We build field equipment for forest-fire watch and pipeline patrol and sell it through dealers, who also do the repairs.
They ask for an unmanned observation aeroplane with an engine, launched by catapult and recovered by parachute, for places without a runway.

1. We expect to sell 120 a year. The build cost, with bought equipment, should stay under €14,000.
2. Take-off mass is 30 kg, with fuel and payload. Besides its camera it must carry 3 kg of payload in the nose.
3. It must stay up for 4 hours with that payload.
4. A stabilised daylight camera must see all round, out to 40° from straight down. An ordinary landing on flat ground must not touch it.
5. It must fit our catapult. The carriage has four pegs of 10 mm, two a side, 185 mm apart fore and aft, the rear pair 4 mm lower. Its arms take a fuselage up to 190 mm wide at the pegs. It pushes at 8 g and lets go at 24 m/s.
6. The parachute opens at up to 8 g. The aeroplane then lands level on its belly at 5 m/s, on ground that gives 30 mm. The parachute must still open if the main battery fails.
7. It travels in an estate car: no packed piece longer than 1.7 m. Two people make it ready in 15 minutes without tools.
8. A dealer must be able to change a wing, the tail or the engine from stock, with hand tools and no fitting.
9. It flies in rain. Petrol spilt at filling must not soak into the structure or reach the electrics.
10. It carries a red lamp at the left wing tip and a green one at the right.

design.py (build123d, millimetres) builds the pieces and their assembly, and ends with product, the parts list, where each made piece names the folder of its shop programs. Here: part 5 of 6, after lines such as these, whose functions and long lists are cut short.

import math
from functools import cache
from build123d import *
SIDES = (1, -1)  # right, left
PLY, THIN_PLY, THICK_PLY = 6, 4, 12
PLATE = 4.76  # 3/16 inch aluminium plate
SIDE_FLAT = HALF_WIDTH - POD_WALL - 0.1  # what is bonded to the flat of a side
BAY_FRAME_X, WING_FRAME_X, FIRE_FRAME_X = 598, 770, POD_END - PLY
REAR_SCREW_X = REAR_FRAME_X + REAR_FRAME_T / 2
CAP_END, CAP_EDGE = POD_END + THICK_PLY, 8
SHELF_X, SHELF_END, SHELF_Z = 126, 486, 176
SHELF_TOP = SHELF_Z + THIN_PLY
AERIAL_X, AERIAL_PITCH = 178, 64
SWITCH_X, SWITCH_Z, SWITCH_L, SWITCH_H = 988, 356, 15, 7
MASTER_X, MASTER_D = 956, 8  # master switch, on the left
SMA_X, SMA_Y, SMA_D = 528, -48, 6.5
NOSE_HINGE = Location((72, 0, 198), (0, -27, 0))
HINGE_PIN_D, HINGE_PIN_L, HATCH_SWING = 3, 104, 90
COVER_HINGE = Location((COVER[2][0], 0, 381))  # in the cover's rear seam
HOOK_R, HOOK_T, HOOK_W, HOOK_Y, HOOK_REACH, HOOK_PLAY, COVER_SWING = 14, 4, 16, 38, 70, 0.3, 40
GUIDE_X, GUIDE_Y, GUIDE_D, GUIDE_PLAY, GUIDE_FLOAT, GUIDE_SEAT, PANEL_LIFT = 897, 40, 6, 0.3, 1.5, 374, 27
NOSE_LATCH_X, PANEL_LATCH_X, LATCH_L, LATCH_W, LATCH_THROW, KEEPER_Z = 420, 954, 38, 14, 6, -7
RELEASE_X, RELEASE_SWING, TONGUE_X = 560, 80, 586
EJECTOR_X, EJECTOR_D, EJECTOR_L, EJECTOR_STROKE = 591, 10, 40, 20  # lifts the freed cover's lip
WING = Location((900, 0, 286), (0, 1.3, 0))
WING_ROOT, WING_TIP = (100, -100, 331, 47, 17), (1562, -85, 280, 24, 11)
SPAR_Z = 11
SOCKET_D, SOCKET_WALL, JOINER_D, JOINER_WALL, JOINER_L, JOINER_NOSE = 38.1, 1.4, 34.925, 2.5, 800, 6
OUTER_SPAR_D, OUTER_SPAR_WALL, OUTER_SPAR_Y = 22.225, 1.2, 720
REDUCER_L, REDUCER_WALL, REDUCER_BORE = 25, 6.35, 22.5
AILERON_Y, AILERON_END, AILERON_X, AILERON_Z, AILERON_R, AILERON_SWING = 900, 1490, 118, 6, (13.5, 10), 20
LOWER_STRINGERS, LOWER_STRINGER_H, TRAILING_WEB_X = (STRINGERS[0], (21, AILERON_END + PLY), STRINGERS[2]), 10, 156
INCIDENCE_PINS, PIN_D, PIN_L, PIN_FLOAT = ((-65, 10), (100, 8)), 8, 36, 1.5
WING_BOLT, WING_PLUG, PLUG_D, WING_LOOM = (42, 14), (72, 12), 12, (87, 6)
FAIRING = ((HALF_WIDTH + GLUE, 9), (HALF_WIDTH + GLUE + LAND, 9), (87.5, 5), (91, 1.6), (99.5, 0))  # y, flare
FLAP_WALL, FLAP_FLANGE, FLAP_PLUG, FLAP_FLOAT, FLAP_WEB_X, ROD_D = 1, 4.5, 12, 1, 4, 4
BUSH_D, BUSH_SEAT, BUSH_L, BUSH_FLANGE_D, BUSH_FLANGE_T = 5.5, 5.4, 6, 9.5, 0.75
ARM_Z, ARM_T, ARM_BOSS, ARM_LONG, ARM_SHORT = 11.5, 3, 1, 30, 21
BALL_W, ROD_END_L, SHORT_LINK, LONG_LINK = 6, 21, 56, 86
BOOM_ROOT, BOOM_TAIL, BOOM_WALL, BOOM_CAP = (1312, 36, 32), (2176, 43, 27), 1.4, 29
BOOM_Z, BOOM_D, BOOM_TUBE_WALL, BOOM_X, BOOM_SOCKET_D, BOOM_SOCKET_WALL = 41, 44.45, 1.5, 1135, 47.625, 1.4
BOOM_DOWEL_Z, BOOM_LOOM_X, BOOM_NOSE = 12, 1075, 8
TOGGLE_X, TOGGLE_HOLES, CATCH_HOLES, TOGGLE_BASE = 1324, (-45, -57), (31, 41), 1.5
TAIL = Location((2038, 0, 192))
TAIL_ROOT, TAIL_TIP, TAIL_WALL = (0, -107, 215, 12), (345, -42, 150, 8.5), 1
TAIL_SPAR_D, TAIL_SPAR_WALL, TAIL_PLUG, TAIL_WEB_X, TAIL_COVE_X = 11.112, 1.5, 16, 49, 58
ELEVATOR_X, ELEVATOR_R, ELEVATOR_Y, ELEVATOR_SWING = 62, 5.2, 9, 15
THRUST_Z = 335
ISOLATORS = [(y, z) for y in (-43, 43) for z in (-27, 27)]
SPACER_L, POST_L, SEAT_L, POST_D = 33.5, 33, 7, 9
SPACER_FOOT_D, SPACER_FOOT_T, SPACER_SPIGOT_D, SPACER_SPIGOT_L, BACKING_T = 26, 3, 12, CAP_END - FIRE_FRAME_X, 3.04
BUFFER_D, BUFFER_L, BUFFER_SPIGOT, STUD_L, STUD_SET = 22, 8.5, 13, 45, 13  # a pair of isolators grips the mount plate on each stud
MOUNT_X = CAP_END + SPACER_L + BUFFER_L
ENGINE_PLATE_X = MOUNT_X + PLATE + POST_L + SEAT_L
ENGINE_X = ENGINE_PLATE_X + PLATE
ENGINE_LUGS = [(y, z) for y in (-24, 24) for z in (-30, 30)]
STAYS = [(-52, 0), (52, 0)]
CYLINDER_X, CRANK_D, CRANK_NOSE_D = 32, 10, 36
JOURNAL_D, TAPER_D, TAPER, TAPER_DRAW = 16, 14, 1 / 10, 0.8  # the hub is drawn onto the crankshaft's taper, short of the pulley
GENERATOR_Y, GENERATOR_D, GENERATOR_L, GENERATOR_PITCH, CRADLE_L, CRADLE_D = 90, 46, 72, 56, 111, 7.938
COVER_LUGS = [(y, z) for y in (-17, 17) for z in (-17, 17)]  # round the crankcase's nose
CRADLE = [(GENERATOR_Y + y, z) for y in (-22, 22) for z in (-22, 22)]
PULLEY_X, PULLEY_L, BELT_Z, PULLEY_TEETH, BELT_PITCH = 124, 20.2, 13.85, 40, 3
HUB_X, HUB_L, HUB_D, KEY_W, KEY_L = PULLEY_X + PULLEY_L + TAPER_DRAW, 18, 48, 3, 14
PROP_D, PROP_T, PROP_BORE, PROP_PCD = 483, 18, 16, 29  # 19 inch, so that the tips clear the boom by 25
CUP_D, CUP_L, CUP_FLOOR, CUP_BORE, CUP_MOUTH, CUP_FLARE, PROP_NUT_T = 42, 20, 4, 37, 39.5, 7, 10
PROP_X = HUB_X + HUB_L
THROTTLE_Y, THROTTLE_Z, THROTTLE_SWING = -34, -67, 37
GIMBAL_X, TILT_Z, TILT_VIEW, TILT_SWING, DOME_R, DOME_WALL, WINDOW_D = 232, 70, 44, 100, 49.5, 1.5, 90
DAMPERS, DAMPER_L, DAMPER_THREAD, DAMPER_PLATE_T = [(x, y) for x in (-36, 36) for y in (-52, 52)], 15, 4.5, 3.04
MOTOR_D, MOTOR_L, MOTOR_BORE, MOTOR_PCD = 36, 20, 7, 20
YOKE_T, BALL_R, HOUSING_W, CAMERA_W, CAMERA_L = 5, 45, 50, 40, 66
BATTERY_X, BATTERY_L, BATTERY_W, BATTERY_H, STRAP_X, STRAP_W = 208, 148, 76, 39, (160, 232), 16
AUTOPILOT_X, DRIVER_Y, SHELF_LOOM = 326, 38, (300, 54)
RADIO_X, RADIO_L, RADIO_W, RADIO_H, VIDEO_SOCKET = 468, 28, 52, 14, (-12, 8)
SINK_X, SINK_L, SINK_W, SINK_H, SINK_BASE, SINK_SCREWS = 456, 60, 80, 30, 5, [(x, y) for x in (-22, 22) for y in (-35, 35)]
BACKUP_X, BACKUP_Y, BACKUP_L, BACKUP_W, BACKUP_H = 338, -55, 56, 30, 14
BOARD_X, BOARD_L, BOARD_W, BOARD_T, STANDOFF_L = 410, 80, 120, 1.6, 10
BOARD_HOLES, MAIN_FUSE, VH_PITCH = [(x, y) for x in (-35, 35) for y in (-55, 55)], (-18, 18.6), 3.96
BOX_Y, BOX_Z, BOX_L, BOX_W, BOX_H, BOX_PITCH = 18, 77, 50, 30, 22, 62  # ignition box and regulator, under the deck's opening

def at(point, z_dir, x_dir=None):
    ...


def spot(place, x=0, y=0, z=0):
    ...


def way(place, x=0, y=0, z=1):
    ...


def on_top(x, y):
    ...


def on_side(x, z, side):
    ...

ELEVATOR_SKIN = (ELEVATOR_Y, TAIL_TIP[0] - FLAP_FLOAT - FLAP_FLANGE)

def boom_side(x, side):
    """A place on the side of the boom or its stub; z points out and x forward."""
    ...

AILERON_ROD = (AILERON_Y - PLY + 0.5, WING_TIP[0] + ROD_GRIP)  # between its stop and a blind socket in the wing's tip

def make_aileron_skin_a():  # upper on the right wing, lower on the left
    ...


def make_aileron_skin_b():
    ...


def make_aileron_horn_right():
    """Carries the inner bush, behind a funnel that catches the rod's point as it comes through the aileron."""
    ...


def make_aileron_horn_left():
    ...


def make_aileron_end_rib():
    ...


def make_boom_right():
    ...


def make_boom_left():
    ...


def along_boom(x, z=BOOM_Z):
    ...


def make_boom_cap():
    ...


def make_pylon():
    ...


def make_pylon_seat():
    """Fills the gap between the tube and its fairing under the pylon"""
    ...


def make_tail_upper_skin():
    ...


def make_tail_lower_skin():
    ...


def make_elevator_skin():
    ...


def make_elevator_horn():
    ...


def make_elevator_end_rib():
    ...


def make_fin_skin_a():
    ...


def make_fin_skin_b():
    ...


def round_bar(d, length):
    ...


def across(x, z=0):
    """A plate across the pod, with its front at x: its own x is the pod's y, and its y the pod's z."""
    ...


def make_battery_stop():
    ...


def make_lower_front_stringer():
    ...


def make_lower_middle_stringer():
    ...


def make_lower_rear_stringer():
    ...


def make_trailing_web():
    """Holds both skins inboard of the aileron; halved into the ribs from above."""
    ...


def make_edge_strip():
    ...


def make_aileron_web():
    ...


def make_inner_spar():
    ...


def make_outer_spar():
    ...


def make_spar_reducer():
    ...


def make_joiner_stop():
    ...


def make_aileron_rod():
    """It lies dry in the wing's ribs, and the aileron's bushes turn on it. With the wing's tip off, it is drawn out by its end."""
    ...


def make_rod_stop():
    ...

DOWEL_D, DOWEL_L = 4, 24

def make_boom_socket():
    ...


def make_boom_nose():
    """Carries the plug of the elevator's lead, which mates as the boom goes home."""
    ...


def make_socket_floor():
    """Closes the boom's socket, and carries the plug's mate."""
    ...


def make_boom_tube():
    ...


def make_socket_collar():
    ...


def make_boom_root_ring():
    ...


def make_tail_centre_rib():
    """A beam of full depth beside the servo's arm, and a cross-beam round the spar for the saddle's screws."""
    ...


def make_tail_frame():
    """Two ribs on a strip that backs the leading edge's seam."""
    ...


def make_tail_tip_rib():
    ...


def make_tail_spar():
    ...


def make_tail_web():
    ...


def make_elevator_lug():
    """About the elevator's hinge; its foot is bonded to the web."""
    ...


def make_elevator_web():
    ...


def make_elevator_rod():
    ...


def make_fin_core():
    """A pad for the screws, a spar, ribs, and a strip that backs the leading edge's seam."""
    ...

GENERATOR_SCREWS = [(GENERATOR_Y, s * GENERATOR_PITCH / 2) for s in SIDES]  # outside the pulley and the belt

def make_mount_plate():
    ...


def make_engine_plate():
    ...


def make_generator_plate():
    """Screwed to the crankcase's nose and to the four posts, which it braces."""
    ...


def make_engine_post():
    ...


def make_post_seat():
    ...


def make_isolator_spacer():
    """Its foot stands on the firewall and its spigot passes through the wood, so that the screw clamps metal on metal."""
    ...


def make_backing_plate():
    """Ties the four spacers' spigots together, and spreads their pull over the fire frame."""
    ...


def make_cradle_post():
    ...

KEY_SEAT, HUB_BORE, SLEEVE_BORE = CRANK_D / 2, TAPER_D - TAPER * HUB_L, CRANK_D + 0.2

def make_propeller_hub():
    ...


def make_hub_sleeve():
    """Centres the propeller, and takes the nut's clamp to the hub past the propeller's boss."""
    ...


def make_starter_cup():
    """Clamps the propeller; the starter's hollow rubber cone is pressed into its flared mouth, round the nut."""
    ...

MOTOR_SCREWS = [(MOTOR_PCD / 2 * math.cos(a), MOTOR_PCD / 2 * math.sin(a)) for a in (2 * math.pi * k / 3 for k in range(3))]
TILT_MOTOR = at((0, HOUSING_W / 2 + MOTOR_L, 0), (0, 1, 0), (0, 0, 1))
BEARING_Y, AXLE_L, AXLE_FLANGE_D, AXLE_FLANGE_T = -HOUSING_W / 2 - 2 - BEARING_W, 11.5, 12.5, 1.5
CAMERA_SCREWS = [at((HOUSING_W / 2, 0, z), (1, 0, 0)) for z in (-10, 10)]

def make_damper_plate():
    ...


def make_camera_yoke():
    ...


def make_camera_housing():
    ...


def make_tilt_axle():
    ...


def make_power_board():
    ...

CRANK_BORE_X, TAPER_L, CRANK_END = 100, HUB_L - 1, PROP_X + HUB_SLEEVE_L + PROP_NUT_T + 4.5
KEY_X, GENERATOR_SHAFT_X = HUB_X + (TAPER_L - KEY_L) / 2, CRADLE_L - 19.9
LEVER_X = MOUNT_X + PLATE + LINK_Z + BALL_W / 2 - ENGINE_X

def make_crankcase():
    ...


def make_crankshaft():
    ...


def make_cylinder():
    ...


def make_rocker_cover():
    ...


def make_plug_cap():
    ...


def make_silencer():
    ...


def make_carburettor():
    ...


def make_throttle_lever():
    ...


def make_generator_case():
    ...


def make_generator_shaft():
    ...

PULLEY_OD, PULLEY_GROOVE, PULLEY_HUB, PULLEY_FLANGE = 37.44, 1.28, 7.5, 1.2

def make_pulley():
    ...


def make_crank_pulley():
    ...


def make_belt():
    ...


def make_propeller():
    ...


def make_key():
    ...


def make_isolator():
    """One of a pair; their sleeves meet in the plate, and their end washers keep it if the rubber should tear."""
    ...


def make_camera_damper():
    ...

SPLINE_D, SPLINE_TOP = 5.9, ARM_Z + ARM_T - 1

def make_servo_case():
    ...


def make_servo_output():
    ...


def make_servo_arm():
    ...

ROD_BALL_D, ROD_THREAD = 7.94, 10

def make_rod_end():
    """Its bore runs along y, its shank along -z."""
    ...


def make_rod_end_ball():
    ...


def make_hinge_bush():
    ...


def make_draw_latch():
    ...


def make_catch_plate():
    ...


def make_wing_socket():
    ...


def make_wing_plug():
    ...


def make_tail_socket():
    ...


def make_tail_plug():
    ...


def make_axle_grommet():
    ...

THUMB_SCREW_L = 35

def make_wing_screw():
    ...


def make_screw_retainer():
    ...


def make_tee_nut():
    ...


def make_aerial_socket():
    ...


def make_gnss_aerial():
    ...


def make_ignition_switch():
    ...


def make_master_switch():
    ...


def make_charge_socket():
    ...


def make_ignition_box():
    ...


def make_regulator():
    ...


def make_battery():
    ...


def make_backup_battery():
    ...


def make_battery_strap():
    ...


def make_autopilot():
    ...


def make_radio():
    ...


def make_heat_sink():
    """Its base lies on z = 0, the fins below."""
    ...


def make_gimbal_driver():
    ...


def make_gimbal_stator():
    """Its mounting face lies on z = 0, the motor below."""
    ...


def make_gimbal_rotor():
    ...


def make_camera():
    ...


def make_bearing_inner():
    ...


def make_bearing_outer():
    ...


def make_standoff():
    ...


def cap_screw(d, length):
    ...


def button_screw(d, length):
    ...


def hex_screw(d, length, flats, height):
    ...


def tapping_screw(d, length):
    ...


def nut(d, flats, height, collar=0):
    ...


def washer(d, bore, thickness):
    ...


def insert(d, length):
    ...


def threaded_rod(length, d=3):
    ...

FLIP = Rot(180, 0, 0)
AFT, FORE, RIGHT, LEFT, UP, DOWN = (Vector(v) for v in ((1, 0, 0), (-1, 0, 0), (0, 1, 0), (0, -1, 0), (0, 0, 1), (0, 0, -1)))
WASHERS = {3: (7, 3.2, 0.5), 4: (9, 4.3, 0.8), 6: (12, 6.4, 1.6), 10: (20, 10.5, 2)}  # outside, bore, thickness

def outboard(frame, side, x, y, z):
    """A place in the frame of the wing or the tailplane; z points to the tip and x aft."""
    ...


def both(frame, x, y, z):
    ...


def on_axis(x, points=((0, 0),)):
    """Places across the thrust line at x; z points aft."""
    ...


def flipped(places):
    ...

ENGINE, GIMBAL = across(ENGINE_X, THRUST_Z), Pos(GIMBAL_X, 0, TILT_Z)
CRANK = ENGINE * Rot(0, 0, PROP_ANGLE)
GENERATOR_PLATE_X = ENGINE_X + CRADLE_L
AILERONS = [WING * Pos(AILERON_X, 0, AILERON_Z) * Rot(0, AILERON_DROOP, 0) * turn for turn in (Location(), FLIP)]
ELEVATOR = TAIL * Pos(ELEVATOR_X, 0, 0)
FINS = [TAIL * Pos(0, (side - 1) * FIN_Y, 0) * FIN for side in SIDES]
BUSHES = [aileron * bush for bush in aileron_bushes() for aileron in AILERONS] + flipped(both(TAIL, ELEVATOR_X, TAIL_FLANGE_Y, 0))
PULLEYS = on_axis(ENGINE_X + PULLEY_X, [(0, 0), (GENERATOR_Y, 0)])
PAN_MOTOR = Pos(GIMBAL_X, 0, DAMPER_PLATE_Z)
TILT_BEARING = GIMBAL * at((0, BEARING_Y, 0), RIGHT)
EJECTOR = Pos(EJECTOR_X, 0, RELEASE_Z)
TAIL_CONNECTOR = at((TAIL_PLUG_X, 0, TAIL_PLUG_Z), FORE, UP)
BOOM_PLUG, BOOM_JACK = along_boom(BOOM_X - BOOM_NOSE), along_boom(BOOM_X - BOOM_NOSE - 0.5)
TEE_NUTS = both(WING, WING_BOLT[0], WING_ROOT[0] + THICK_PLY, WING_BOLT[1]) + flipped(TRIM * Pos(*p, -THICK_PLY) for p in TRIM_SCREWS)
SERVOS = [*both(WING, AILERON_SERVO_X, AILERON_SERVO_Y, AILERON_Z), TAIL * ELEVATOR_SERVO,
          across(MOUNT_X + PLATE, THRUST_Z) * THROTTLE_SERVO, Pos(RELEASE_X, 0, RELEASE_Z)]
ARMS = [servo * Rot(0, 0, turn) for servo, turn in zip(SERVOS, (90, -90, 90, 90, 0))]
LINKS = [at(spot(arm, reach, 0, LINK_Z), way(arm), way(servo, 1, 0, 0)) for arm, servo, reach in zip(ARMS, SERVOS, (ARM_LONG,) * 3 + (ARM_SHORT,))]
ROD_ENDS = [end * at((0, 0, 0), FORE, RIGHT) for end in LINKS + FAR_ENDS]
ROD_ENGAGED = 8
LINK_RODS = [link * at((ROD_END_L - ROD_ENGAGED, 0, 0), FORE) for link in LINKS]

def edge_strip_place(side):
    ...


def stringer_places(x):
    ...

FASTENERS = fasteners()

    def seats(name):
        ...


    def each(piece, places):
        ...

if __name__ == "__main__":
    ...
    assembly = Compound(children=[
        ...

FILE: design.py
        *each(make_lower_front_stringer(), stringer_places(LOWER_STRINGERS[0][0])),  # Lower front stringer
        *each(make_lower_middle_stringer(), stringer_places(LOWER_STRINGERS[1][0])),  # Lower middle stringer
        *each(make_lower_rear_stringer(), stringer_places(LOWER_STRINGERS[2][0])),  # Lower rear stringer
        *each(make_trailing_web(), stringer_places(TRAILING_WEB_X)),  # Trailing web
        *each(make_edge_strip(), [edge_strip_place(s) for s in SIDES]),  # Edge strip
        *each(make_inner_spar(), both(WING, 0, WING_ROOT[0], SPAR_Z)),  # Inner spar
        *each(make_outer_spar(), both(WING, 0, OUTER_SPAR_Y, SPAR_Z)),  # Outer spar
        *each(make_spar_reducer(), both(WING, 0, OUTER_SPAR_Y, SPAR_Z) + both(WING, 0, AILERON_Y - REDUCER_L, SPAR_Z)),  # Spar reducer
        *each(make_joiner_stop(), both(WING, 0, JOINER_L / 2 + JOINER_NOSE + 0.5, SPAR_Z)),  # Joiner stop
        *each(round_bar(PIN_D, PIN_L), [p for x, z in INCIDENCE_PINS for p in both(WING, x, WING_ROOT[0] + THICK_PLY - PIN_L, z)]),  # Incidence pin
        *each(make_tee_nut(), TEE_NUTS),  # Tee nut
        *each(make_wing_screw(), flipped(both(WING, WING_BOLT[0], SIDE_FLAT - PLY, WING_BOLT[1]))),  # Wing screw
        *each(make_screw_retainer(), both(WING, WING_BOLT[0], FAIRING[-1][0] - 1.5, WING_BOLT[1])),  # Screw retainer
        *each(make_wing_plug(), [*both(WING, WING_PLUG[0], WING_ROOT[0], WING_PLUG[1]), BOOM_PLUG]),  # Wing plug
        *each(make_wing_socket(), [*both(WING, WING_PLUG[0], FAIRING[-1][0], WING_PLUG[1]), BOOM_JACK]),  # Wing socket
        *each(make_aileron_skin_a(), AILERONS),  # Aileron skin A
        *each(make_aileron_skin_b(), AILERONS),  # Aileron skin B
        AILERONS[0] * make_aileron_horn_right(),  # Aileron horn right-1
        AILERONS[0] * make_aileron_horn_left(),  # Aileron horn left-1
        *each(make_aileron_end_rib(), AILERONS),  # Aileron end rib
        *each(make_aileron_web(), [aileron * across(FLAP_WEB_X) for aileron in AILERONS]),  # Aileron web
        *each(make_aileron_rod(), both(WING, AILERON_X, AILERON_ROD[0], AILERON_Z)),  # Aileron rod
        *each(make_rod_stop(), both(WING, AILERON_X, AILERON_Y - PLY - THIN_PLY, AILERON_Z)),  # Rod stop
        *each(make_hinge_bush(), BUSHES),  # Hinge bush
        along_boom(FIRE_FRAME_X) * make_boom_socket(),  # Boom socket-1
        Location() * make_socket_collar(),  # Socket collar-1
        along_boom(BOOM_X) * make_boom_tube(),  # Boom tube-1
        along_boom(BOOM_X) * FLIP * make_boom_nose(),  # Boom nose-1
        BOOM_JACK * make_socket_floor(),  # Socket floor-1
        Location() * make_boom_root_ring(),  # Boom root ring-1
        along_boom(BOOM_ROOT[0] - DOWEL_L / 2, BOOM_DOWEL_Z) * round_bar(DOWEL_D, DOWEL_L),  # Boom dowel-1
        Location() * make_boom_right(),  # Boom right-1
        Location() * make_boom_left(),  # Boom left-1
        Location() * make_boom_cap(),  # Boom cap-1
        *each(make_draw_latch(), [boom_side(TOGGLE_X, s) for s in SIDES]),  # Draw latch
        *each(make_catch_plate(), [boom_side(TOGGLE_X, s) for s in SIDES]),  # Catch plate
        Location() * make_pylon(),  # Pylon-1
        Location() * make_pylon_seat(),  # Pylon seat-1
        TAIL * make_tail_upper_skin(),  # Tail upper skin-1
        TAIL * make_tail_lower_skin(),  # Tail lower skin-1
        TAIL * make_tail_centre_rib(),  # Tail centre rib-1
        *each(make_tail_tip_rib(), [TAIL, TAIL * FLIP]),  # Tail tip rib
        *each(make_tail_frame(), [TAIL, TAIL * FLIP]),  # Tail frame
        outboard(TAIL, 1, 0, 0.5 - TAIL_TIP[0], 0) * make_tail_spar(),  # Tail spar-1
        TAIL * across(TAIL_WEB_X) * make_tail_web(),  # Tail web-1
        *each(make_elevator_skin(), [ELEVATOR * turn * Pos(0, y, 0) for turn in (Location(), FLIP) for y in (0, -sum(ELEVATOR_SKIN))]),  # Elevator skin
        ELEVATOR * make_elevator_horn(),  # Elevator horn-1
        ELEVATOR * make_elevator_lug(),  # Elevator lug-1
        *each(make_elevator_end_rib(), [ELEVATOR, ELEVATOR * FLIP]),  # Elevator end rib
        *each(make_elevator_web(), [ELEVATOR * turn * across(FLAP_WEB_X) for turn in (Location(), FLIP)]),  # Elevator web
        outboard(ELEVATOR, 1, 0, -TAIL_TIP[0] - BUSH_L, 0) * make_elevator_rod(),  # Elevator rod-1
        *each(make_fin_skin_a(), FINS),  # Fin skin A
        *each(make_fin_skin_b(), FINS),  # Fin skin B
        *each(make_fin_core(), FINS),  # Fin core
        *each(make_isolator_spacer(), on_axis(CAP_END, ISOLATORS)),  # Isolator spacer
        across(FIRE_FRAME_X - BACKING_T, THRUST_Z) * make_backing_plate(),  # Backing plate-1
        *each(make_isolator(), flipped(on_axis(MOUNT_X, ISOLATORS)) + on_axis(MOUNT_X + PLATE, ISOLATORS)),  # Isolator
        across(MOUNT_X, THRUST_Z) * make_mount_plate(),  # Mount plate-1
        *each(make_engine_post(), on_axis(MOUNT_X + PLATE, ENGINE_LUGS + STAYS)),  # Engine post
        *each(make_post_seat(), on_axis(ENGINE_PLATE_X - SEAT_L, ENGINE_LUGS + STAYS)),  # Post seat
        across(ENGINE_PLATE_X, THRUST_Z) * make_engine_plate(),  # Engine plate-1
        *each(make_cradle_post(), on_axis(ENGINE_X, CRADLE)),  # Cradle post
        across(GENERATOR_PLATE_X, THRUST_Z) * make_generator_plate(),  # Generator plate-1
        ENGINE * make_crankcase(),  # Crankcase-1
        CRANK * make_crankshaft(),  # Crankshaft-1
        ENGINE * make_cylinder(),  # Cylinder-1
        ENGINE * make_rocker_cover(),  # Rocker cover-1
        ENGINE * make_plug_cap(),  # Plug cap-1
        ENGINE * make_silencer(),  # Silencer-1
        ENGINE * make_carburettor(),  # Carburettor-1
        ENGINE * Pos(THROTTLE_Y, THROTTLE_Z) * make_throttle_lever(),  # Throttle lever-1
        ENGINE * make_generator_case(),  # Generator case-1
        ENGINE * Pos(GENERATOR_Y, 0, GENERATOR_SHAFT_X) * make_generator_shaft(),  # Generator shaft-1
        PULLEYS[0] * make_crank_pulley(),  # Crank pulley-1
        PULLEYS[1] * make_pulley(),  # Pulley-1
        PULLEYS[0] * Pos(0, 0, BELT_Z) * make_belt(),  # Belt-1
        CRANK * at((KEY_SEAT, 0, KEY_X + KEY_L / 2), AFT, UP) * make_key(),  # Key-1
        CRANK * Pos(0, 0, HUB_X) * make_propeller_hub(),  # Propeller hub-1
        CRANK * Pos(0, 0, PROP_X) * make_hub_sleeve(),  # Hub sleeve-1
        CRANK * Pos(0, 0, PROP_X) * make_propeller(),  # Propeller-1
        CRANK * Pos(0, 0, PROP_X + PROP_T) * make_starter_cup(),  # Starter cup-1
        *each(make_servo_case(), SERVOS),  # Servo case
        *each(make_servo_output(), ARMS),  # Servo output
        *each(make_servo_arm(), ARMS),  # Servo arm
        *each(make_rod_end(), ROD_ENDS),  # Rod end
        *each(make_rod_end_ball(), ROD_ENDS),  # Rod end ball
        *each(threaded_rod(SHORT_LINK - 2 * (ROD_END_L - ROD_ENGAGED)), LINK_RODS[:2] + LINK_RODS[3:]),  # Short rod
        LINK_RODS[2] * threaded_rod(LONG_LINK - 2 * (ROD_END_L - ROD_ENGAGED)),  # Long rod-1
        *each(make_camera_damper(), [Pos(GIMBAL_X + x, y, SHELF_Z - DAMPER_L) for x, y in DAMPERS]),  # Camera damper
        PAN_MOTOR * make_damper_plate(),  # Damper plate-1
        *each(make_gimbal_stator(), [PAN_MOTOR, GIMBAL * TILT_MOTOR]),  # Gimbal stator
        *each(make_gimbal_rotor(), [PAN_MOTOR, GIMBAL * TILT_MOTOR]),  # Gimbal rotor
        GIMBAL * make_camera_yoke(),  # Camera yoke-1
        GIMBAL * make_camera_housing(),  # Camera housing-1
        GIMBAL * make_camera(),  # Camera-1
        TILT_BEARING * make_tilt_axle(),  # Tilt axle-1
        TILT_BEARING * Pos(0, 0, -AXLE_FLANGE_T) * FLIP * make_axle_grommet(),  # Axle grommet-1
        TILT_BEARING * make_bearing_inner(),  # Bearing inner ring-1
        TILT_BEARING * make_bearing_outer(),  # Bearing outer ring-1
        PAN_MOTOR * Pos(0, DRIVER_Y, DAMPER_PLATE_T) * make_gimbal_driver(),  # Gimbal driver-1
        Pos(BATTERY_X, 0, SHELF_TOP) * make_battery(),  # Battery-1
        Pos(BACKUP_X, BACKUP_Y, SHELF_TOP) * make_backup_battery(),  # Backup battery-1
        *each(make_battery_stop(), [across(BATTERY_X + s * (BATTERY_L / 2 + 0.5) + (s - 1) * PLY / 2, SHELF_TOP) for s in SIDES]),  # Battery stop
        *each(make_battery_strap(), [Pos(x, 0, SHELF_TOP) for x in STRAP_X]),  # Battery strap
        Pos(AUTOPILOT_X, 0, SHELF_TOP) * make_autopilot(),  # Autopilot-1
        Pos(RADIO_X, 0, SHELF_Z) * make_radio(),  # Radio-1
        Pos(SINK_X, 0, SHELF_Z) * make_heat_sink(),  # Heat sink-1
        *each(make_standoff(), [Pos(BOARD_X + x, y, SHELF_TOP) for x, y in BOARD_HOLES]),  # Standoff
        Pos(BOARD_X, 0, SHELF_TOP + STANDOFF_L) * make_power_board(),  # Power board-1
        on_top(AERIAL_X, 0) * make_gnss_aerial(),  # Satellite aerial-1
        on_top(SMA_X, SMA_Y) * make_aerial_socket(),  # Aerial socket-1
        on_side(SWITCH_X, SWITCH_Z, -1) * make_ignition_switch(),  # Ignition switch-1
        on_side(MASTER_X, SWITCH_Z, -1) * make_master_switch(),  # Master switch-1
        on_side(SWITCH_X, SWITCH_Z, 1) * make_charge_socket(),  # Charge socket-1
        Pos(REAR_SCREW_X, -BOX_Y, BOX_Z) * make_ignition_box(),  # Ignition box-1
        Pos(REAR_SCREW_X, BOX_Y, BOX_Z) * make_regulator(),  # Regulator-1
        TAIL_CONNECTOR * make_tail_socket(),  # Tail socket-1
        TAIL_CONNECTOR * make_tail_plug(),  # Tail plug-1
        *each(tapping_screw(2.2, 9.5), seats("Tapping screw 2.2")),  # Tapping screw 2.2
        *each(tapping_screw(2.9, 13), seats("Tapping screw 2.9")),  # Tapping screw 2.9
        *each(button_screw(3, 6), seats("Button screw M3x6")),  # Button screw M3x6
        *each(button_screw(3, 8), seats("Button screw M3x8")),  # Button screw M3x8
        *each(button_screw(3, 10), seats("Button screw M3x10")),  # Button screw M3x10
        *each(button_screw(3, 12), seats("Button screw M3x12")),  # Button screw M3x12
        *each(button_screw(3, 25), seats("Button screw M3x25")),  # Button screw M3x25
        *each(button_screw(4, 8), seats("Button screw M4x8")),  # Button screw M4x8
        *each(button_screw(4, 12), seats("Button screw M4x12")),  # Button screw M4x12
        *each(button_screw(4, 16), seats("Button screw M4x16")),  # Button screw M4x16
        *each(button_screw(4, 30), seats("Button screw M4x30")),  # Button screw M4x30
        *each(cap_screw(3, 10), seats("Cap screw M3x10")),  # Cap screw M3x10
        *each(cap_screw(3, 16), seats("Cap screw M3x16")),  # Cap screw M3x16
        *each(cap_screw(4, 12), seats("Cap screw M4x12")),  # Cap screw M4x12
        *each(cap_screw(4, 35), seats("Cap screw M4x35")),  # Cap screw M4x35
        *each(cap_screw(5, 50), seats("Cap screw M5x50")),  # Cap screw M5x50
        *each(cap_screw(5, 60), seats("Cap screw M5x60")),  # Cap screw M5x60
        *each(cap_screw(6, 20), seats("Cap screw M6x20")),  # Cap screw M6x20
        *each(hex_screw(5, 50, 8, 3.5), seats("Hex screw M5x50")),  # Hex screw M5x50
        *each(threaded_rod(STUD_L, 6), seats("Mount stud")),  # Mount stud
        *each(nut(6, 10, 5.2, 1.8), seats("Mount nut")),  # Mount nut
        *each(washer(*WASHERS[3]), seats("Washer M3")),  # Washer M3
        *each(washer(*WASHERS[4]), seats("Washer M4")),  # Washer M4
        *each(washer(*WASHERS[6]), seats("Washer M6")),  # Washer M6
        *each(washer(*WASHERS[10]), seats("Washer M10")),  # Washer M10
        *each(threaded_rod(8, 5), seats("Set screw")),  # Set screw
        *each(nut(CRANK_D, 17, PROP_NUT_T - 3, 3), seats("Propeller nut")),  # Propeller nut
        *each(nut(3, 5.5, 2.4), seats("Jam nut")),  # Jam nut
        *each(nut(3, 5.5, 2.4, 1.6), seats("Lock nut")),  # Lock nut
        *each(insert(3, 5), seats("Insert M3")),  # Insert M3
        *each(insert(4, 6), seats("Insert M4")),  # Insert M4
    ])

    # ------------------------------------------------------------ The product

    def xyz(v):
        return [round(c, 3) for c in Vector(v)]

    def one(*names):
        return [f"{name}-1" for name in names]

    def nth(n, *names):
        return [f"{name}-{n}" for name in names]

    def copies(name, *numbers):
        return [f"{name}-{n}" for n in numbers]

    def seated(name, *groups):
        """The copies of a fastener that hold those things, each with its place."""
        every = [(group, place) for group, places in FASTENERS[name].items() for place in places]
        return [(f"{name}-{n}", place) for n, (group, place) in enumerate(every, 1) if group in groups]

    def screws(name, *groups):
        return [copy for copy, _ in seated(name, *groups)]

    def made(material, finish, *names):
        return {name: {"folder": name.lower().replace(" ", "_").replace("-", "_"), "material": material, "finish": finish} for name in names}

    def bought(title, material, finish, grams, **more):
        return {"bought": title, "material": material, "finish": finish, "grams": grams, **more}

    PITCHES = {3: 0.5, 4: 0.7, 5: 0.8, 6: 1}

    def tapped(d, depth, places):
        return [{"male": False, "d": d, "pitch": PITCHES[d], "from": xyz(p.position), "to": xyz(spot(p, 0, 0, -depth))} for p in places]

    def prop_thread(male, start, end):
        return {"male": male, "d": CRANK_D, "pitch": 1.25, "left": True, "from": [0, 0, start], "to": [0, 0, end]}

    GREY = "#8e9ba3 paint"
    ENGINE_UNIT = "petrol motor, one cylinder, four-stroke, 57 cc, 2.8 kW at 8000 rpm, with carburettor and silencer; nose with 1:10 taper and left-hand thread"
    GENERATOR_UNIT = "brushless generator 46 x 72 with a two-bolt flange, 200 W at 8000 rpm, shaft 10"
    SERVO_UNIT = "slim digital servo 15 x 34 x 36.5, 7.4 V, 6.4 A at stall, 3.1 N m, 0.09 s per 60 deg, steel gears"
    GIMBAL_UNIT = "brushless gimbal motor 36 x 20, 7.4 V, 0.12 N m, with encoder, hollow shaft and a slip ring with a video pair"
    ROD_END_UNIT, LATCH_UNIT = "female rod end M3, right-hand, bore 3, 2.4 kN", "flush spring-loaded hatch latch 38 x 14, throw 6"
    EJECTOR_UNIT, CONNECTOR_UNIT = "long-stroke spring plunger 10 x 40, stroke 20, 20 N pushed home", "keyed, latching in-line connector 9 mm, 3 poles, 15 A"
    BULKHEAD_UNIT = "sealed bulkhead connector 12 mm with bayonet lock, 5 poles, 10 A"
    PICKUP_UNIT = "keyed, latching in-line connector 9 mm, 4 poles, 5 A"  # does not mate with the generator's

    PIECES = {
        **made("PC-ABS", GREY, "Pod right", "Pod left", "Nose right", "Nose left", "Nose hatch", "Parachute cover", "Fuel panel", "Step deck",
               "Wear strip", "Upper skin right", "Lower skin right", "Upper skin left", "Lower skin left", "Aileron skin A", "Aileron skin B",
               "Boom right", "Boom left", "Tail upper skin", "Tail lower skin", "Elevator skin", "Fin skin A", "Fin skin B"),
        **made("PC-ABS", "grey plastic", "Chin strip", "Keel strip"),
        **made("PETG", "clear", "Camera dome", "Lamp cover right", "Lamp cover left"),
        **made("PA12", GREY, "Pitot socket", "Fairing right", "Fairing left", "Wing tip right", "Wing tip left", "Aileron horn right",
               "Aileron horn left", "Aileron end rib", "Boom cap", "Pylon", "Tail tip rib", "Elevator horn", "Elevator end rib",
               "Servo lid right", "Servo lid left", "Panel pull", "Scupper", "Step blend", "Dome seat"),
        **made("PA12", "dark grey plastic", "Ring frame", "Rear frame", "Nose hinge bracket", "Nose hinge arm", "Nose keeper", "Hinge bridge",
               "Cover spine", "Panel guide", "Panel sill", "Socket collar", "Boom root ring", "Tail centre rib", "Fin core", "Camera yoke",
               "Camera housing", "Lid cleat", "Elevator lug", "Nose sill right", "Nose sill left", "Joiner nose", "Boom nose", "Socket floor",
               "Pylon seat", "Tail frame", "Nose collar", "Stern strip", "Stern post", "Loom cover"),
        **made("plywood", GREY, "Firewall"),
        **made("plywood", "plywood", "Bay frame", "Wing frame", "Fire frame", "Side plate", "Parachute floor", "Release shelf", "Nose shelf",
               "Root rib", "Inner rib", "Middle rib", "Servo rib", "Outer rib", "Tip rib", "Rear spar", "Joiner stop", "Tail web",
               "Anchor doubler", "Battery stop", "Aileron web", "Elevator web", "Front stringer", "Middle stringer", "Rear stringer", "Shelf rail",
               "Trim deck", "Launch doubler", "Lower front stringer", "Lower middle stringer", "Lower rear stringer", "Trailing web", "Rod stop"),
        **made("spruce", "spruce", "Longeron", "Edge strip", "Corner cleat"),
        **made("mild steel S235", "zinc steel", "Trim plate"),
        **made("aluminium 6061-T6", "aluminium", "Harness anchor", "Carry-through", "Inner spar", "Outer spar", "Spar reducer", "Boom socket",
               "Isolator spacer", "Engine post", "Engine plate", "Cradle post", "Generator plate", "Backing plate",
               "Starter cup", "Damper plate", "Tilt axle", "Suspension lug", "Tie tube"),
        **made("aluminium 6061-T6", "#5d6063 anodised aluminium", "Launch bush", "Boom tube"),  # the tube hard anodised, as it slides
        **made("aluminium 6061-T6", "#2b2b2e anodised aluminium", "Mount plate"),
        **made("aluminium 6061-T6", "#1f8fa0 anodised aluminium", "Post seat"),
        **made("aluminium 7075-T6", "aluminium", "Tail spar", "Propeller hub", "Hub sleeve"),
        **made("aluminium 7075-T6", "#5d6063 anodised aluminium", "Wing joiner"),  # hard anodised, as it slides
        **made("stainless steel 304", "stainless steel", "Hinge pin", "Aileron rod", "Elevator rod"),
        **made("PA6", "white plastic", "Fuel tank"),
        **made("foam", "black foam", "Tank pad", "Tank cushion"),
        **made("FR4", "green", "Power board"),
        "Crankcase": bought(ENGINE_UNIT, "aluminium", "aluminium", 1100,
                            threads=tapped(5, 14, flipped(Pos(*p) for p in ENGINE_LUGS)) + tapped(4, 9, [Pos(*p, CRADLE_L) for p in COVER_LUGS])),
        "Crankshaft": bought(ENGINE_UNIT, "steel", "bright steel", 105, threads=[prop_thread(True, CRANK_END, CRANK_END - 18)]),
        "Propeller nut": bought("left-hand lock nut DIN985 M10 x 1.25 with nylon insert", "steel", "zinc steel", 11, threads=[prop_thread(False, 0, PROP_NUT_T)]),
        "Cylinder": bought(ENGINE_UNIT, "aluminium", "aluminium", 480),
        "Rocker cover": bought(ENGINE_UNIT, "aluminium", "#242426 paint", 150),
        "Plug cap": bought(ENGINE_UNIT, "steel", "black rubber", 25),
        "Silencer": bought(ENGINE_UNIT, "stainless steel", "#8d8478 paint", 260),
        "Carburettor": bought(ENGINE_UNIT, "aluminium", "#2b2b2e paint", 130),
        "Throttle lever": bought(ENGINE_UNIT, "steel", "zinc steel", 8, threads=tapped(3, ARM_BOSS + ARM_T, [Pos(0, -ARM_SHORT, LEVER_X) * FLIP])),
        "Generator case": bought(GENERATOR_UNIT, "aluminium", "aluminium", 410, threads=tapped(4, 9, [Pos(*p, CRADLE_L) for p in GENERATOR_SCREWS])),
        "Generator shaft": bought(GENERATOR_UNIT, "steel", "bright steel", 32),
        **{name: bought(f"timing pulley HTD 3M, 40 teeth, 9 mm belt, bore {bore}", "aluminium 6061", "aluminium", grams,
                        threads=tapped(5, 14 - bore / 2, [at((0, 14, PULLEY_HUB / 2), RIGHT)]))
           for name, bore, grams in (("Pulley", CRANK_D, 45.7), ("Crank pulley", TAPER_D, 41.7))},

        "Belt": bought("timing belt round-tooth 3 mm, 9 wide, endless, 300 long, 100 teeth", "rubber", "black rubber", 5.9, flexible=True),
        "Key": bought("square-ended parallel key DIN6885 B 3 x 3 x 14, steel C45", "steel C45", "bright steel", 1),
        "Propeller": bought("two-blade carbon pusher propeller 19 x 12 inch, bore 16, four holes on 29", "carbon fibre", "#1d1d1f paint", 110),
        "Isolator": bought("half of a two-piece through-bolted chloroprene mount 22 x 8.5, spigot 13, with bonded steel sleeve and end washer for M6",
                           "chloroprene rubber", "black rubber", 8),
        "Camera damper": bought("bonded silicone mount 15 x 15 with steel ends, M4 tapped 4.5 deep", "steel and silicone", "black rubber", 7,
                                threads=tapped(4, DAMPER_THREAD, [Pos(0, 0, DAMPER_L), FLIP])),
        "Servo case": bought(SERVO_UNIT, "aluminium", "black plastic", 44),
        "Servo output": bought(SERVO_UNIT, "steel", "bright steel", 1.4, threads=tapped(3, 6.5, [Pos(0, 0, SPLINE_TOP)])),
        "Servo arm": bought("aluminium servo arm, 25 teeth, M3 at 21 and 30", "aluminium", "aluminium", 3,
                            threads=tapped(3, ARM_T + ARM_BOSS, [Pos(x, 0, ARM_Z + ARM_T + ARM_BOSS) for x in (ARM_SHORT, ARM_LONG)])),
        "Rod end": bought(ROD_END_UNIT, "zinc steel", "zinc steel", 4.5, threads=tapped(3, ROD_THREAD, [Pos(0, 0, -ROD_END_L) * FLIP])),
        "Rod end ball": bought(ROD_END_UNIT, "bearing steel", "chrome", 1.5),
        "Hinge bush": bought("flanged plain bush 4 x 5.5 x 6, flange 9.5, plastic", "acetal (POM)", "dark grey plastic", 0.2),
        "Latch body": bought(LATCH_UNIT, "PA6", "#9a8f88 plastic", 9),
        "Latch bolt": bought(LATCH_UNIT, "aluminium", "aluminium", 5),
        "Ejector case": bought(EJECTOR_UNIT, "stainless steel", "stainless steel", 12),
        "Ejector pin": bought(EJECTOR_UNIT, "stainless steel", "stainless steel", 5),
        "Draw latch": bought("small over-centre draw latch 68 x 10, stainless, 300 N", "stainless steel", "stainless steel", 14),
        "Catch plate": bought("catch plate 29 x 10 for a small draw latch, stainless", "stainless steel", "stainless steel", 3),
        "Grommet": bought("sleeve grommet for a hole of 9, bore 5, 18 long, NBR", "rubber NBR", "black rubber", 1.2),
        "Axle grommet": bought("sleeve grommet for a hole of 6, bore 3.5, 13 long, NBR", "rubber NBR", "black rubber", 0.5),
        "Tee nut": bought("tee nut M5 x 10, four prongs, steel", "mild steel", "zinc steel", 3, threads=tapped(5, 10, [Pos(0, 0, 1.2)])),
        "Wing screw": bought("knurled thumb screw M5 x 35 with collar, head 20 x 11.5, stainless", "stainless steel", "stainless steel", 19,
                             threads=[{"male": True, "d": 5, "pitch": PITCHES[5], "from": [0, 0, -THUMB_SCREW_L], "to": [0, 0, 0]}]),
        "Screw retainer": bought("push-on retaining washer for M5, 10 x 1, nylon", "PA6", "white plastic", 0.1),
        "Hatch seal": bought("self-adhesive closed-cell sealing tape 6 x 2, cut to length", "EPDM foam", "black foam", 2),
        "Pitot barb": bought("brass barb for a hose of bore 2.5, plain shank 4.5", "brass", "brass", 1.5),
        "Wing plug": bought("keyed round plug 12 mm, 5 poles, 10 A", "PA6", "black plastic", 4),
        "Wing socket": bought("keyed round socket 12 mm with floating contacts, 5 poles, 10 A", "PA6", "black plastic", 5),
        "Tail plug": bought(CONNECTOR_UNIT, "PA6", "black plastic", 2),
        "Tail socket": bought(CONNECTOR_UNIT, "PA6", "black plastic", 3),
        "Generator plug": bought(CONNECTOR_UNIT, "PA6", "black plastic", 2),
        "Generator socket": bought(CONNECTOR_UNIT, "PA6", "black plastic", 3),
        "Pickup plug": bought(PICKUP_UNIT, "PA6", "black plastic", 2),
        "Pickup socket": bought(PICKUP_UNIT, "PA6", "black plastic", 3),
        "Firewall plug": bought(BULKHEAD_UNIT, "aluminium", "black plastic", 4),
        "Firewall socket": bought(BULKHEAD_UNIT, "aluminium", "black plastic", 6),
        "Air vent": bought("louvred vent plug with screen for a hole of 16, nylon", "PA6", "dark grey plastic", 0.6),
        "Pitot tube": bought("pitot tube 11 x 127", "aluminium", "#7c8388 paint", 25),
        "Tank bung": bought("petrol tank bung for a hole of 25, with feed, self-closing filler, vent, clunk and filter", "rubber NBR", "black rubber", 35),
        "Vent outlet": bought("flanged brass hose nipple 4 x 14 for a hole of 6", "brass", "brass", 2),
        "Parachute": bought("recovery parachute for 32 kg in a waterproof container, with webbing riser and a pilot chute on a spring of 50 N x 200",
                            "nylon fabric", "#d8662a fabric", 2200),
        "Battery": bought("lithium-ion battery 2S 7.4 V 17 Ah 40 A with protection board and thermistor", "plastic", "#28508c plastic", 760),
        "Backup battery": bought("lithium-polymer battery 2S 7.4 V 0.85 Ah 45 C with protection board and thermistor", "plastic", "#28508c plastic", 48),
        "Battery strap": bought("hook-and-loop strap 16 x 300", "nylon webbing", "black fabric", 6, flexible=True),
        "Autopilot": bought("autopilot 5 V 3 W with inertial sensors, barometer, airspeed sensor and three analogue inputs", "aluminium", "black plastic", 90),
        "Radio": bought("telemetry and video radio with video input and encoder, 7.4 V 6 W", "aluminium", "aluminium", 45),
        "Heat sink": bought("finned heat sink 60 x 80 x 30, 4 K/W, four holes M3", "aluminium 6063", "#2b2b2e anodised aluminium", 130,
                            threads=tapped(3, SINK_BASE, [Pos(*p) for p in SINK_SCREWS])),
        "Satellite aerial": bought("satellite receiver with patch aerial and compass, 5 V", "ABS", "black plastic", 40),
        "Aerial socket": bought("SMA bulkhead socket", "brass", "brass", 4),
        "Ignition switch": bought("sealed slide switch 15 x 7, 3 A", "PA6", "black plastic", 4),
        "Master switch": bought("sealed flush key switch 8 mm, two poles, 0.1 A", "PA6", "black plastic", 2),
        "Charge socket": bought("shrouded three-pole charging socket 15 x 7, 15 A", "PA6", "black plastic", 3),
        "Ignition box": bought("capacitor-discharge ignition box 7.4 V 1 A", "aluminium", "aluminium", 110),
        "Regulator": bought("three-phase rectifier and regulator 8.2 V 15 A", "aluminium", "black plastic", 120),
        "Gimbal driver": bought("two-axis gimbal driver 7.4 V 1.5 A", "ABS", "black plastic", 15),
        "Gimbal stator": bought(GIMBAL_UNIT, "aluminium", "black plastic", 32, threads=tapped(3, 6, [Pos(*p) for p in MOTOR_SCREWS])),
        "Gimbal rotor": bought(GIMBAL_UNIT, "aluminium", "black plastic", 30, threads=tapped(3, 6, flipped(Pos(*p, -MOTOR_L) for p in MOTOR_SCREWS))),
        "Camera": bought("daylight block camera 40 x 40 x 66, 7.4 V 3 W", "aluminium", "black plastic", 150,
                         threads=tapped(3, 7, [p * Pos(0, 0, (CAMERA_W - HOUSING_W) / 2) for p in CAMERA_SCREWS])),
        "Standoff": bought("hexagon standoff M3 x 10, female-female, 5.5 across flats, brass", "brass", "brass", 1.8,
                           threads=tapped(3, STANDOFF_L / 2, [Pos(0, 0, STANDOFF_L), FLIP])),
        "Green lamp": {"bought": "LED 5", "finish": "#30c050 plastic"},
        "Red lamp": {"bought": "LED 5", "finish": "#f04030 plastic"},
        **{name: {"bought": title} for name, title in {
            "Bearing inner ring": "BEARING 6800", "Bearing outer ring": "BEARING 6800", "Incidence pin": "ISO2338 8x36", "Boom dowel": "ISO2338 4x24",
            "Short rod": "ROD M3x30", "Long rod": "ROD M3x60", "Tapping screw 2.2": "TAPPING 2.2x9.5", "Tapping screw 2.9": "TAPPING 2.9x13",
            "Washer M3": "ISO7089 M3", "Washer M4": "ISO7089 M4", "Washer M6": "ISO7089 M6", "Washer M10": "ISO7089 M10", "Set screw": "ISO4026 M5x8",
            "Mount stud": "ROD M6x45", "Mount nut": "ISO7040 M6",
            "Jam nut": "ISO4032 M3", "Lock nut": "ISO10511 M3", "Insert M3": "INSERT M3x5", "Insert M4": "INSERT M4x6"}.items()},
        **{name: {"bought": name.replace("Button screw", "ISO7380").replace("Cap screw", "ISO4762").replace("Hex screw", "ISO4017")}
           for name in FASTENERS if " screw M" in name},
    }

    # Linkages 1 to 4: the name of what each moves, its swing, and a point of its hinge
    CONTROLS = (("right aileron", AILERON_SWING, outboard(WING, 1, AILERON_X, AILERON_Y, AILERON_Z)),
                ("left aileron", AILERON_SWING, outboard(WING, -1, AILERON_X, AILERON_Y, AILERON_Z)),
                ("elevator", ELEVATOR_SWING, outboard(ELEVATOR, 1, 0, 0, 0)),
                ("throttle", THROTTLE_SWING, ENGINE * Pos(THROTTLE_Y, THROTTLE_Z, LEVER_X)))
    RODS = ("Short rod-1", "Short rod-2", "Long rod-1", "Short rod-3")
    HORNS = ("Aileron horn right-1", "Aileron horn left-1", "Elevator horn-1")
    ELEVATOR_SKINS = copies("Elevator skin", 1, 2, 3, 4)

    def horn_set(n):
        return [HORNS[n - 1], f"Rod end ball-{n + 4}", *screws("Cap screw M3x16", f"horn {n}"), *screws("Lock nut", f"horn {n}")]

    def arm_set(n):
        return nth(n, "Servo output", "Servo arm") + screws("Button screw M3x6", f"arm {n}")

    BODIES = {
        "airframe": [],
        "propeller": one("Crankshaft", "Crank pulley", "Set screw", "Key", "Propeller hub", "Hub sleeve", "Propeller", "Starter cup", "Washer M10",
                         "Propeller nut") + screws("Cap screw M4x35", "propeller"),
        "generator": ["Generator shaft-1", "Pulley-1", "Set screw-2"],
        **{name: horn_set(n) + nth(n, "Aileron skin A", "Aileron skin B", "Aileron end rib", "Aileron web") + copies("Hinge bush", n, n + 2)
           for n, (name, *_) in enumerate(CONTROLS[:2], 1)},
        "elevator": horn_set(3) + ELEVATOR_SKINS + copies("Elevator end rib", 1, 2) + copies("Elevator web", 1, 2) + ["Elevator rod-1"],
        "throttle": ["Throttle lever-1", "Rod end ball-8", *screws("Cap screw M3x10", "lever")],
        **{f"{name} servo": [*arm_set(n), f"Rod end ball-{n}", *screws("Cap screw M3x10", f"arm {n}")] for n, (name, *_) in enumerate(CONTROLS, 1)},
        **{f"{name} link": [RODS[n - 1], *copies("Rod end", n, n + 4), *screws("Jam nut", f"link {n}")] for n, (name, *_) in enumerate(CONTROLS, 1)},
        "release": arm_set(5),
        "ejector": ["Ejector pin-1"],
        "cover": one("Parachute cover", "Cover spine") + screws("Tapping screw 2.2", "cover"),
        "nose hatch": one("Nose hatch", "Nose hinge arm", "Satellite aerial", "Latch body") + screws("Tapping screw 2.2", "nose hatch", "aerial"),
        "nose latch": ["Latch bolt-1"],
        "panel": one("Fuel panel", "Panel guide", "Panel pull") + ["Latch body-2"] + screws("Tapping screw 2.2", "panel", "latch"),
        "panel latch": ["Latch bolt-2"],
        "pan": one("Gimbal rotor", "Camera yoke", "Bearing outer ring") + ["Gimbal stator-2"] + screws("Button screw M3x10", "pan rotor", "tilt stator"),
        "tilt": one("Camera housing", "Camera", "Tilt axle", "Axle grommet", "Bearing inner ring") + ["Gimbal rotor-2"]
                + screws("Button screw M3x8", "tilt rotor") + screws("Button screw M3x10", "camera"),
    }

    def hinge(name, on, place, swing=None, **more):
        return {"name": name, "type": "hinge", "on": on, "moves": name, "at": xyz(place.position), "axis": xyz(way(place)),
                **({"range": swing} if swing else {}), **more}

    def latch(name, on, n, x):
        return {"name": name, "type": "slide", "on": on, "moves": name, "at": xyz(on_top(x, 0).position), "axis": xyz(way(on_top(x, 0), -1, 0, 0)),
                "range": [0, LATCH_THROW], "holds_by": nth(n, "Latch bolt", "Latch body")}

    JOINTS = [
        hinge("propeller", "airframe", PULLEYS[0]), hinge("generator", "airframe", PULLEYS[1]),
        *[joint for (name, swing, place), arm, link in zip(CONTROLS, ARMS, LINKS) for joint in (
            hinge(name, "airframe", place, [-swing, swing]), hinge(f"{name} servo", "airframe", arm), hinge(f"{name} link", f"{name} servo", link))],
        hinge("release", "airframe", ARMS[4], [0, RELEASE_SWING]),
        # With the engine stopped, the ejector and the pilot chute's spring throw the cover up through its guided swing and out of its slots
        hinge("cover", "airframe", COVER_HINGE * Rot(-90, 0, 0), [0, COVER_SWING], after={"release": RELEASE_SWING}, holds_by="load"),
        {"name": "ejector", "type": "slide", "on": "airframe", "moves": "ejector", "at": xyz(EJECTOR.position), "axis": xyz(UP), "range": [0, EJECTOR_STROKE]},
        hinge("nose hatch", "airframe", NOSE_HINGE * Rot(90, 0, 0), [0, HATCH_SWING], after={"nose latch": LATCH_THROW}, holds_by="hand"),
        {"name": "panel", "type": "slide", "on": "airframe", "moves": "panel", "at": [GUIDE_X, 0, GUIDE_SEAT], "axis": xyz(UP), "range": [0, PANEL_LIFT],
         "comes_out": True, "after": {"panel latch": LATCH_THROW}, "holds_by": "hand"},
        latch("nose latch", "nose hatch", 1, NOSE_LATCH_X), latch("panel latch", "panel", 2, PANEL_LATCH_X),
        # The whole lens sees out to 44 degrees either side of straight down; the rest of the tilt stows it for landing
        hinge("pan", "airframe", GIMBAL, [-180, 180]), hinge("tilt", "pan", GIMBAL * TILT_MOTOR, [-TILT_VIEW, TILT_SWING]),
    ]

    def glued(base, *others):
        return [[other, base, "glue"] for other in others]

    def wing_joins(n, hand):
        ribs = nth(n, "Root rib", "Inner rib", "Middle rib", "Servo rib", "Outer rib", "Tip rib")
        upper, lower, tip = one(f"Upper skin {hand}", f"Lower skin {hand}", f"Wing tip {hand}")
        reducers, skins = copies("Spar reducer", n, n + 2), nth(n, "Aileron skin A", "Aileron skin B")
        stringers = nth(n, "Front stringer", "Middle stringer", "Rear stringer")
        lower_stringers, web = nth(n, "Lower front stringer", "Lower middle stringer", "Lower rear stringer"), f"Trailing web-{n}"
        return [*glued(upper, *stringers), *glued(lower, *lower_stringers), *glued(web, upper, lower, *ribs[:4]),
                *[join for row in (stringers, lower_stringers) for strip, count in zip(row, (6, 6, 4)) for join in glued(strip, *ribs[:count])],
                *glued(f"Edge strip-{n}", upper, lower, *ribs), [f"Screw retainer-{n}", f"Wing screw-{n}", "press"],
                *glued(f"Inner spar-{n}", *ribs[:4], *reducers, f"Joiner stop-{n}"), *glued(f"Outer spar-{n}", *ribs[4:], *reducers),
                *glued(upper, *ribs, f"Rear spar-{n}", lower), *glued(lower, *ribs, f"Rear spar-{n}", *copies("Lid cleat", 2 * n - 1, 2 * n)),
                *glued(ribs[0], *copies("Incidence pin", n, n + 2), f"Wing plug-{n}"), [f"Tee nut-{n}", ribs[0], "press"],
                [f"Hinge bush-{n}", HORNS[n - 1], "press"], [f"Hinge bush-{n + 2}", f"Aileron end rib-{n}", "press"], *glued(ribs[3], f"Rod stop-{n}"),
                *glued(tip, *one(f"Lamp cover {hand}", ("Green lamp", "Red lamp")[n - 1])),
                *glued(HORNS[n - 1], *skins), *glued(f"Aileron end rib-{n}", *skins), *glued(*skins),
                *glued(f"Aileron web-{n}", *skins)]

    def pod_joins(n, hand):
        longerons = copies("Longeron", 2 * n - 1, 2 * n)
        return [*glued(f"Pod {hand}-1", *one("Ring frame", "Bay frame", "Wing frame", "Fire frame", "Rear frame", "Socket collar", "Hinge bridge",
                                             "Panel sill", "Step deck", "Firewall", "Wear strip", f"Fairing {hand}", "Parachute floor", "Stern strip",
                                             "Stern post"),
                       *longerons, *nth(n, "Side plate", "Anchor doubler", "Loom cover"), *copies("Launch doubler", 2 * n - 1, 2 * n)),
                *glued("Fire frame-1", *longerons, *nth(n, "Side plate", "Corner cleat")), *glued("Wing frame-1", *longerons, f"Side plate-{n}"),
                *glued(f"Side plate-{n}", f"Corner cleat-{n}", longerons[1]), *glued("Bay frame-1", *longerons),
                *glued(f"Launch doubler-{2 * n - 1}", f"Launch bush-{2 * n - 1}", "Parachute floor-1"),
                *glued(f"Launch doubler-{2 * n}", f"Launch bush-{2 * n}", f"Longeron-{2 * n - 1}"),
                *glued(f"Side plate-{n}", "Carry-through-1", "Tie tube-1", f"Wing socket-{n}"), *glued("Release shelf-1", f"Longeron-{2 * n}"),
                *glued(f"Nose {hand}-1", *one("Trim deck", "Nose hinge bracket", "Nose keeper", f"Nose sill {hand}", "Pitot socket", "Dome seat",
                                              "Nose collar", "Chin strip", "Keel strip"),
                       f"Shelf rail-{n}", *copies("Air vent", 2 * n - 1, 2 * n)),
                *glued("Hatch seal-1", f"Nose sill {hand}-1"), [f"Tee nut-{n + 2}", "Trim deck-1", "press"], *glued("Wing joiner-1", f"Joiner nose-{n}"),
                *glued(f"Boom {hand}-1", *one("Boom root ring", "Boom cap", "Pylon", "Pylon seat")),
                *glued(f"Tail frame-{n}", *one("Tail spar", "Tail web", "Tail upper skin", "Tail lower skin")),
                *glued(*nth(n, "Fin skin A", "Fin skin B")), *glued(*copies("Elevator skin", n, 5 - n)),
                *glued(f"Elevator web-{n}", *copies("Elevator skin", n, 5 - n)),
                *glued(f"Tail tip rib-{n}", *one("Tail spar", "Tail web", "Tail upper skin", "Tail lower skin")),
                [f"Hinge bush-{n + 4}", f"Tail tip rib-{n}", "press"], *glued(f"Fin core-{n}", *nth(n, "Fin skin A", "Fin skin B")),
                *glued(f"Elevator end rib-{n}", "Elevator rod-1", *copies("Elevator skin", n, 5 - n)),
                *[[copy, f"Tail tip rib-{n}", "press"] for copy in screws("Insert M3", SIDES[n - 1])]]

    # The radio is bonded to its heat sink with thermal adhesive
    JOINS = [
        *[join for n, hand in enumerate(("right", "left"), 1) for join in wing_joins(n, hand) + pod_joins(n, hand)],
        *glued("Pod right-1", "Pod left-1", "Tank cushion-1"), *glued("Pod left-1", "Aerial socket-1", *copies("Vent outlet", 1, 2)),
        *glued("Nose right-1", "Nose left-1"), *glued("Nose keeper-1", "Hatch seal-1"), *glued("Fuel panel-1", "Panel pull-1"),
        *glued("Suspension lug-1", *one("Carry-through", "Tie tube", "Hinge bridge")), *glued("Tail upper skin-1", "Tail lower skin-1"),
        *glued("Wing frame-1", "Tank pad-1"), *glued("Fire frame-1", "Tank pad-2", "Firewall-1", "Panel sill-1"), ["Tank bung-1", "Fuel tank-1", "press"],
        *[[f"Grommet-{n}", seat, "press"] for n, seat in enumerate(one("Firewall", "Fire frame", "Boom socket"), 1)],
        ["Axle grommet-1", "Tilt axle-1", "press"], *glued("Step deck-1", "Step blend-1"),
        *glued("Firewall-1", *copies("Firewall socket", 1, 2), "Generator socket-1", "Pickup socket-1", "Step blend-1"),
        *glued("Fuel tank-1", "Tank pad-3", "Scupper-1"), *glued("Release shelf-1", "Ejector case-1"),
        *glued("Pylon-1", *one("Tail socket", "Boom tube", "Pylon seat")), *glued("Boom nose-1", "Wing plug-3"), *glued("Socket floor-1", "Wing socket-3"),
        ["Parachute-1", "Parachute floor-1", "rests"], *glued("Panel sill-1", "Ignition switch-1", "Master switch-1", "Charge socket-1"),
        *glued("Nose hinge bracket-1", "Hinge pin-1"), *glued("Nose hatch-1", "Latch body-1"),
        *glued("Pitot socket-1", "Pitot tube-1", "Pitot barb-1"), *glued("Boom socket-1", *one("Fire frame", "Rear frame", "Socket collar", "Socket floor")),
        *glued("Boom tube-1", *one("Boom root ring", "Boom cap", "Boom nose", "Pylon seat")),
        *glued("Boom root ring-1", "Boom dowel-1"), *glued("Boom right-1", "Boom left-1"),
        *glued("Tail centre rib-1", *one("Tail spar", "Tail web", "Tail upper skin", "Tail lower skin")),
        *glued("Tail web-1", *one("Tail upper skin", "Tail lower skin", "Elevator lug")), *glued("Elevator horn-1", *ELEVATOR_SKINS, "Elevator rod-1"),
        *glued("Nose shelf-1", *one("Autopilot", "Backup battery")), *glued("Heat sink-1", "Radio-1"), *glued("Damper plate-1", "Gimbal driver-1"),
        *glued("Nose shelf-1", *copies("Battery stop", 1, 2), *copies("Battery strap", 1, 2)),
        *[[strap, "Battery-1", "tie"] for strap in copies("Battery strap", 1, 2)],
        *glued("Tilt axle-1", "Camera housing-1"), ["Bearing inner ring-1", "Tilt axle-1", "press"], *glued("Camera yoke-1", "Bearing outer ring-1"),
        *[[copy, "Ring frame-1", "press"] for copy in screws("Insert M3", "ring") + screws("Insert M4", "ring")],
        *[[copy, "Pylon-1", "press"] for copy in screws("Insert M4", "pylon")],
        *[[copy, "Tail centre rib-1", "press"] for copy in screws("Insert M4", "saddle")],
    ]

    def put(names, toward=None, travel=60, **more):
        """One step for each name, or for each list of copies that go in together."""
        names = [names] if isinstance(names, str) else names
        return [{"put": [name] if isinstance(name, str) else name, **({"from": xyz(toward), "travel": travel} if toward else {}), **more} for name in names]

    def lead_in(names, *moves):
        return put(names, path=[xyz(move) for move in moves])

    def drive(name, *groups, travel=30):
        return [step for copy, place in seated(name, *groups) for step in put(copy, way(place), travel)]

    def group(name, *steps):
        return [{"group": name, "steps": [step for several in steps for step in several]}]

    def servo_steps(n, toward, screw, *arm_path):
        return [*put([nth(n, "Servo case", "Servo output")], toward), *drive(screw, f"servo {n}"),
                *drive("Washer M3", f"servo {n}", travel=10), *drive("Lock nut", f"servo {n}", travel=10),
                *lead_in(f"Servo arm-{n}", *(arm_path or [20 * way(ARMS[n - 1])])), *drive("Button screw M3x6", f"arm {n}")]

    def link_steps(n):
        ends = [nth(k, "Rod end", "Rod end ball") for k in (n, n + 4)]
        return group(f"link {n}", put(RODS[n - 1]), [step for copy, place in seated("Jam nut", f"link {n}") for step in put(copy, -way(place), 20)],
                     put(ends[:1], way(LINKS[n - 1], -1, 0, 0), 20), put(ends[1:], way(LINKS[n - 1], 1, 0, 0), 20))

    def horn_steps(n, toward):
        return [*link_steps(n), *put(f"@link {n}", toward), *drive("Cap screw M3x10", f"arm {n}"),
                *drive("Cap screw M3x16", f"horn {n}"), *drive("Lock nut", f"horn {n}", travel=10)]
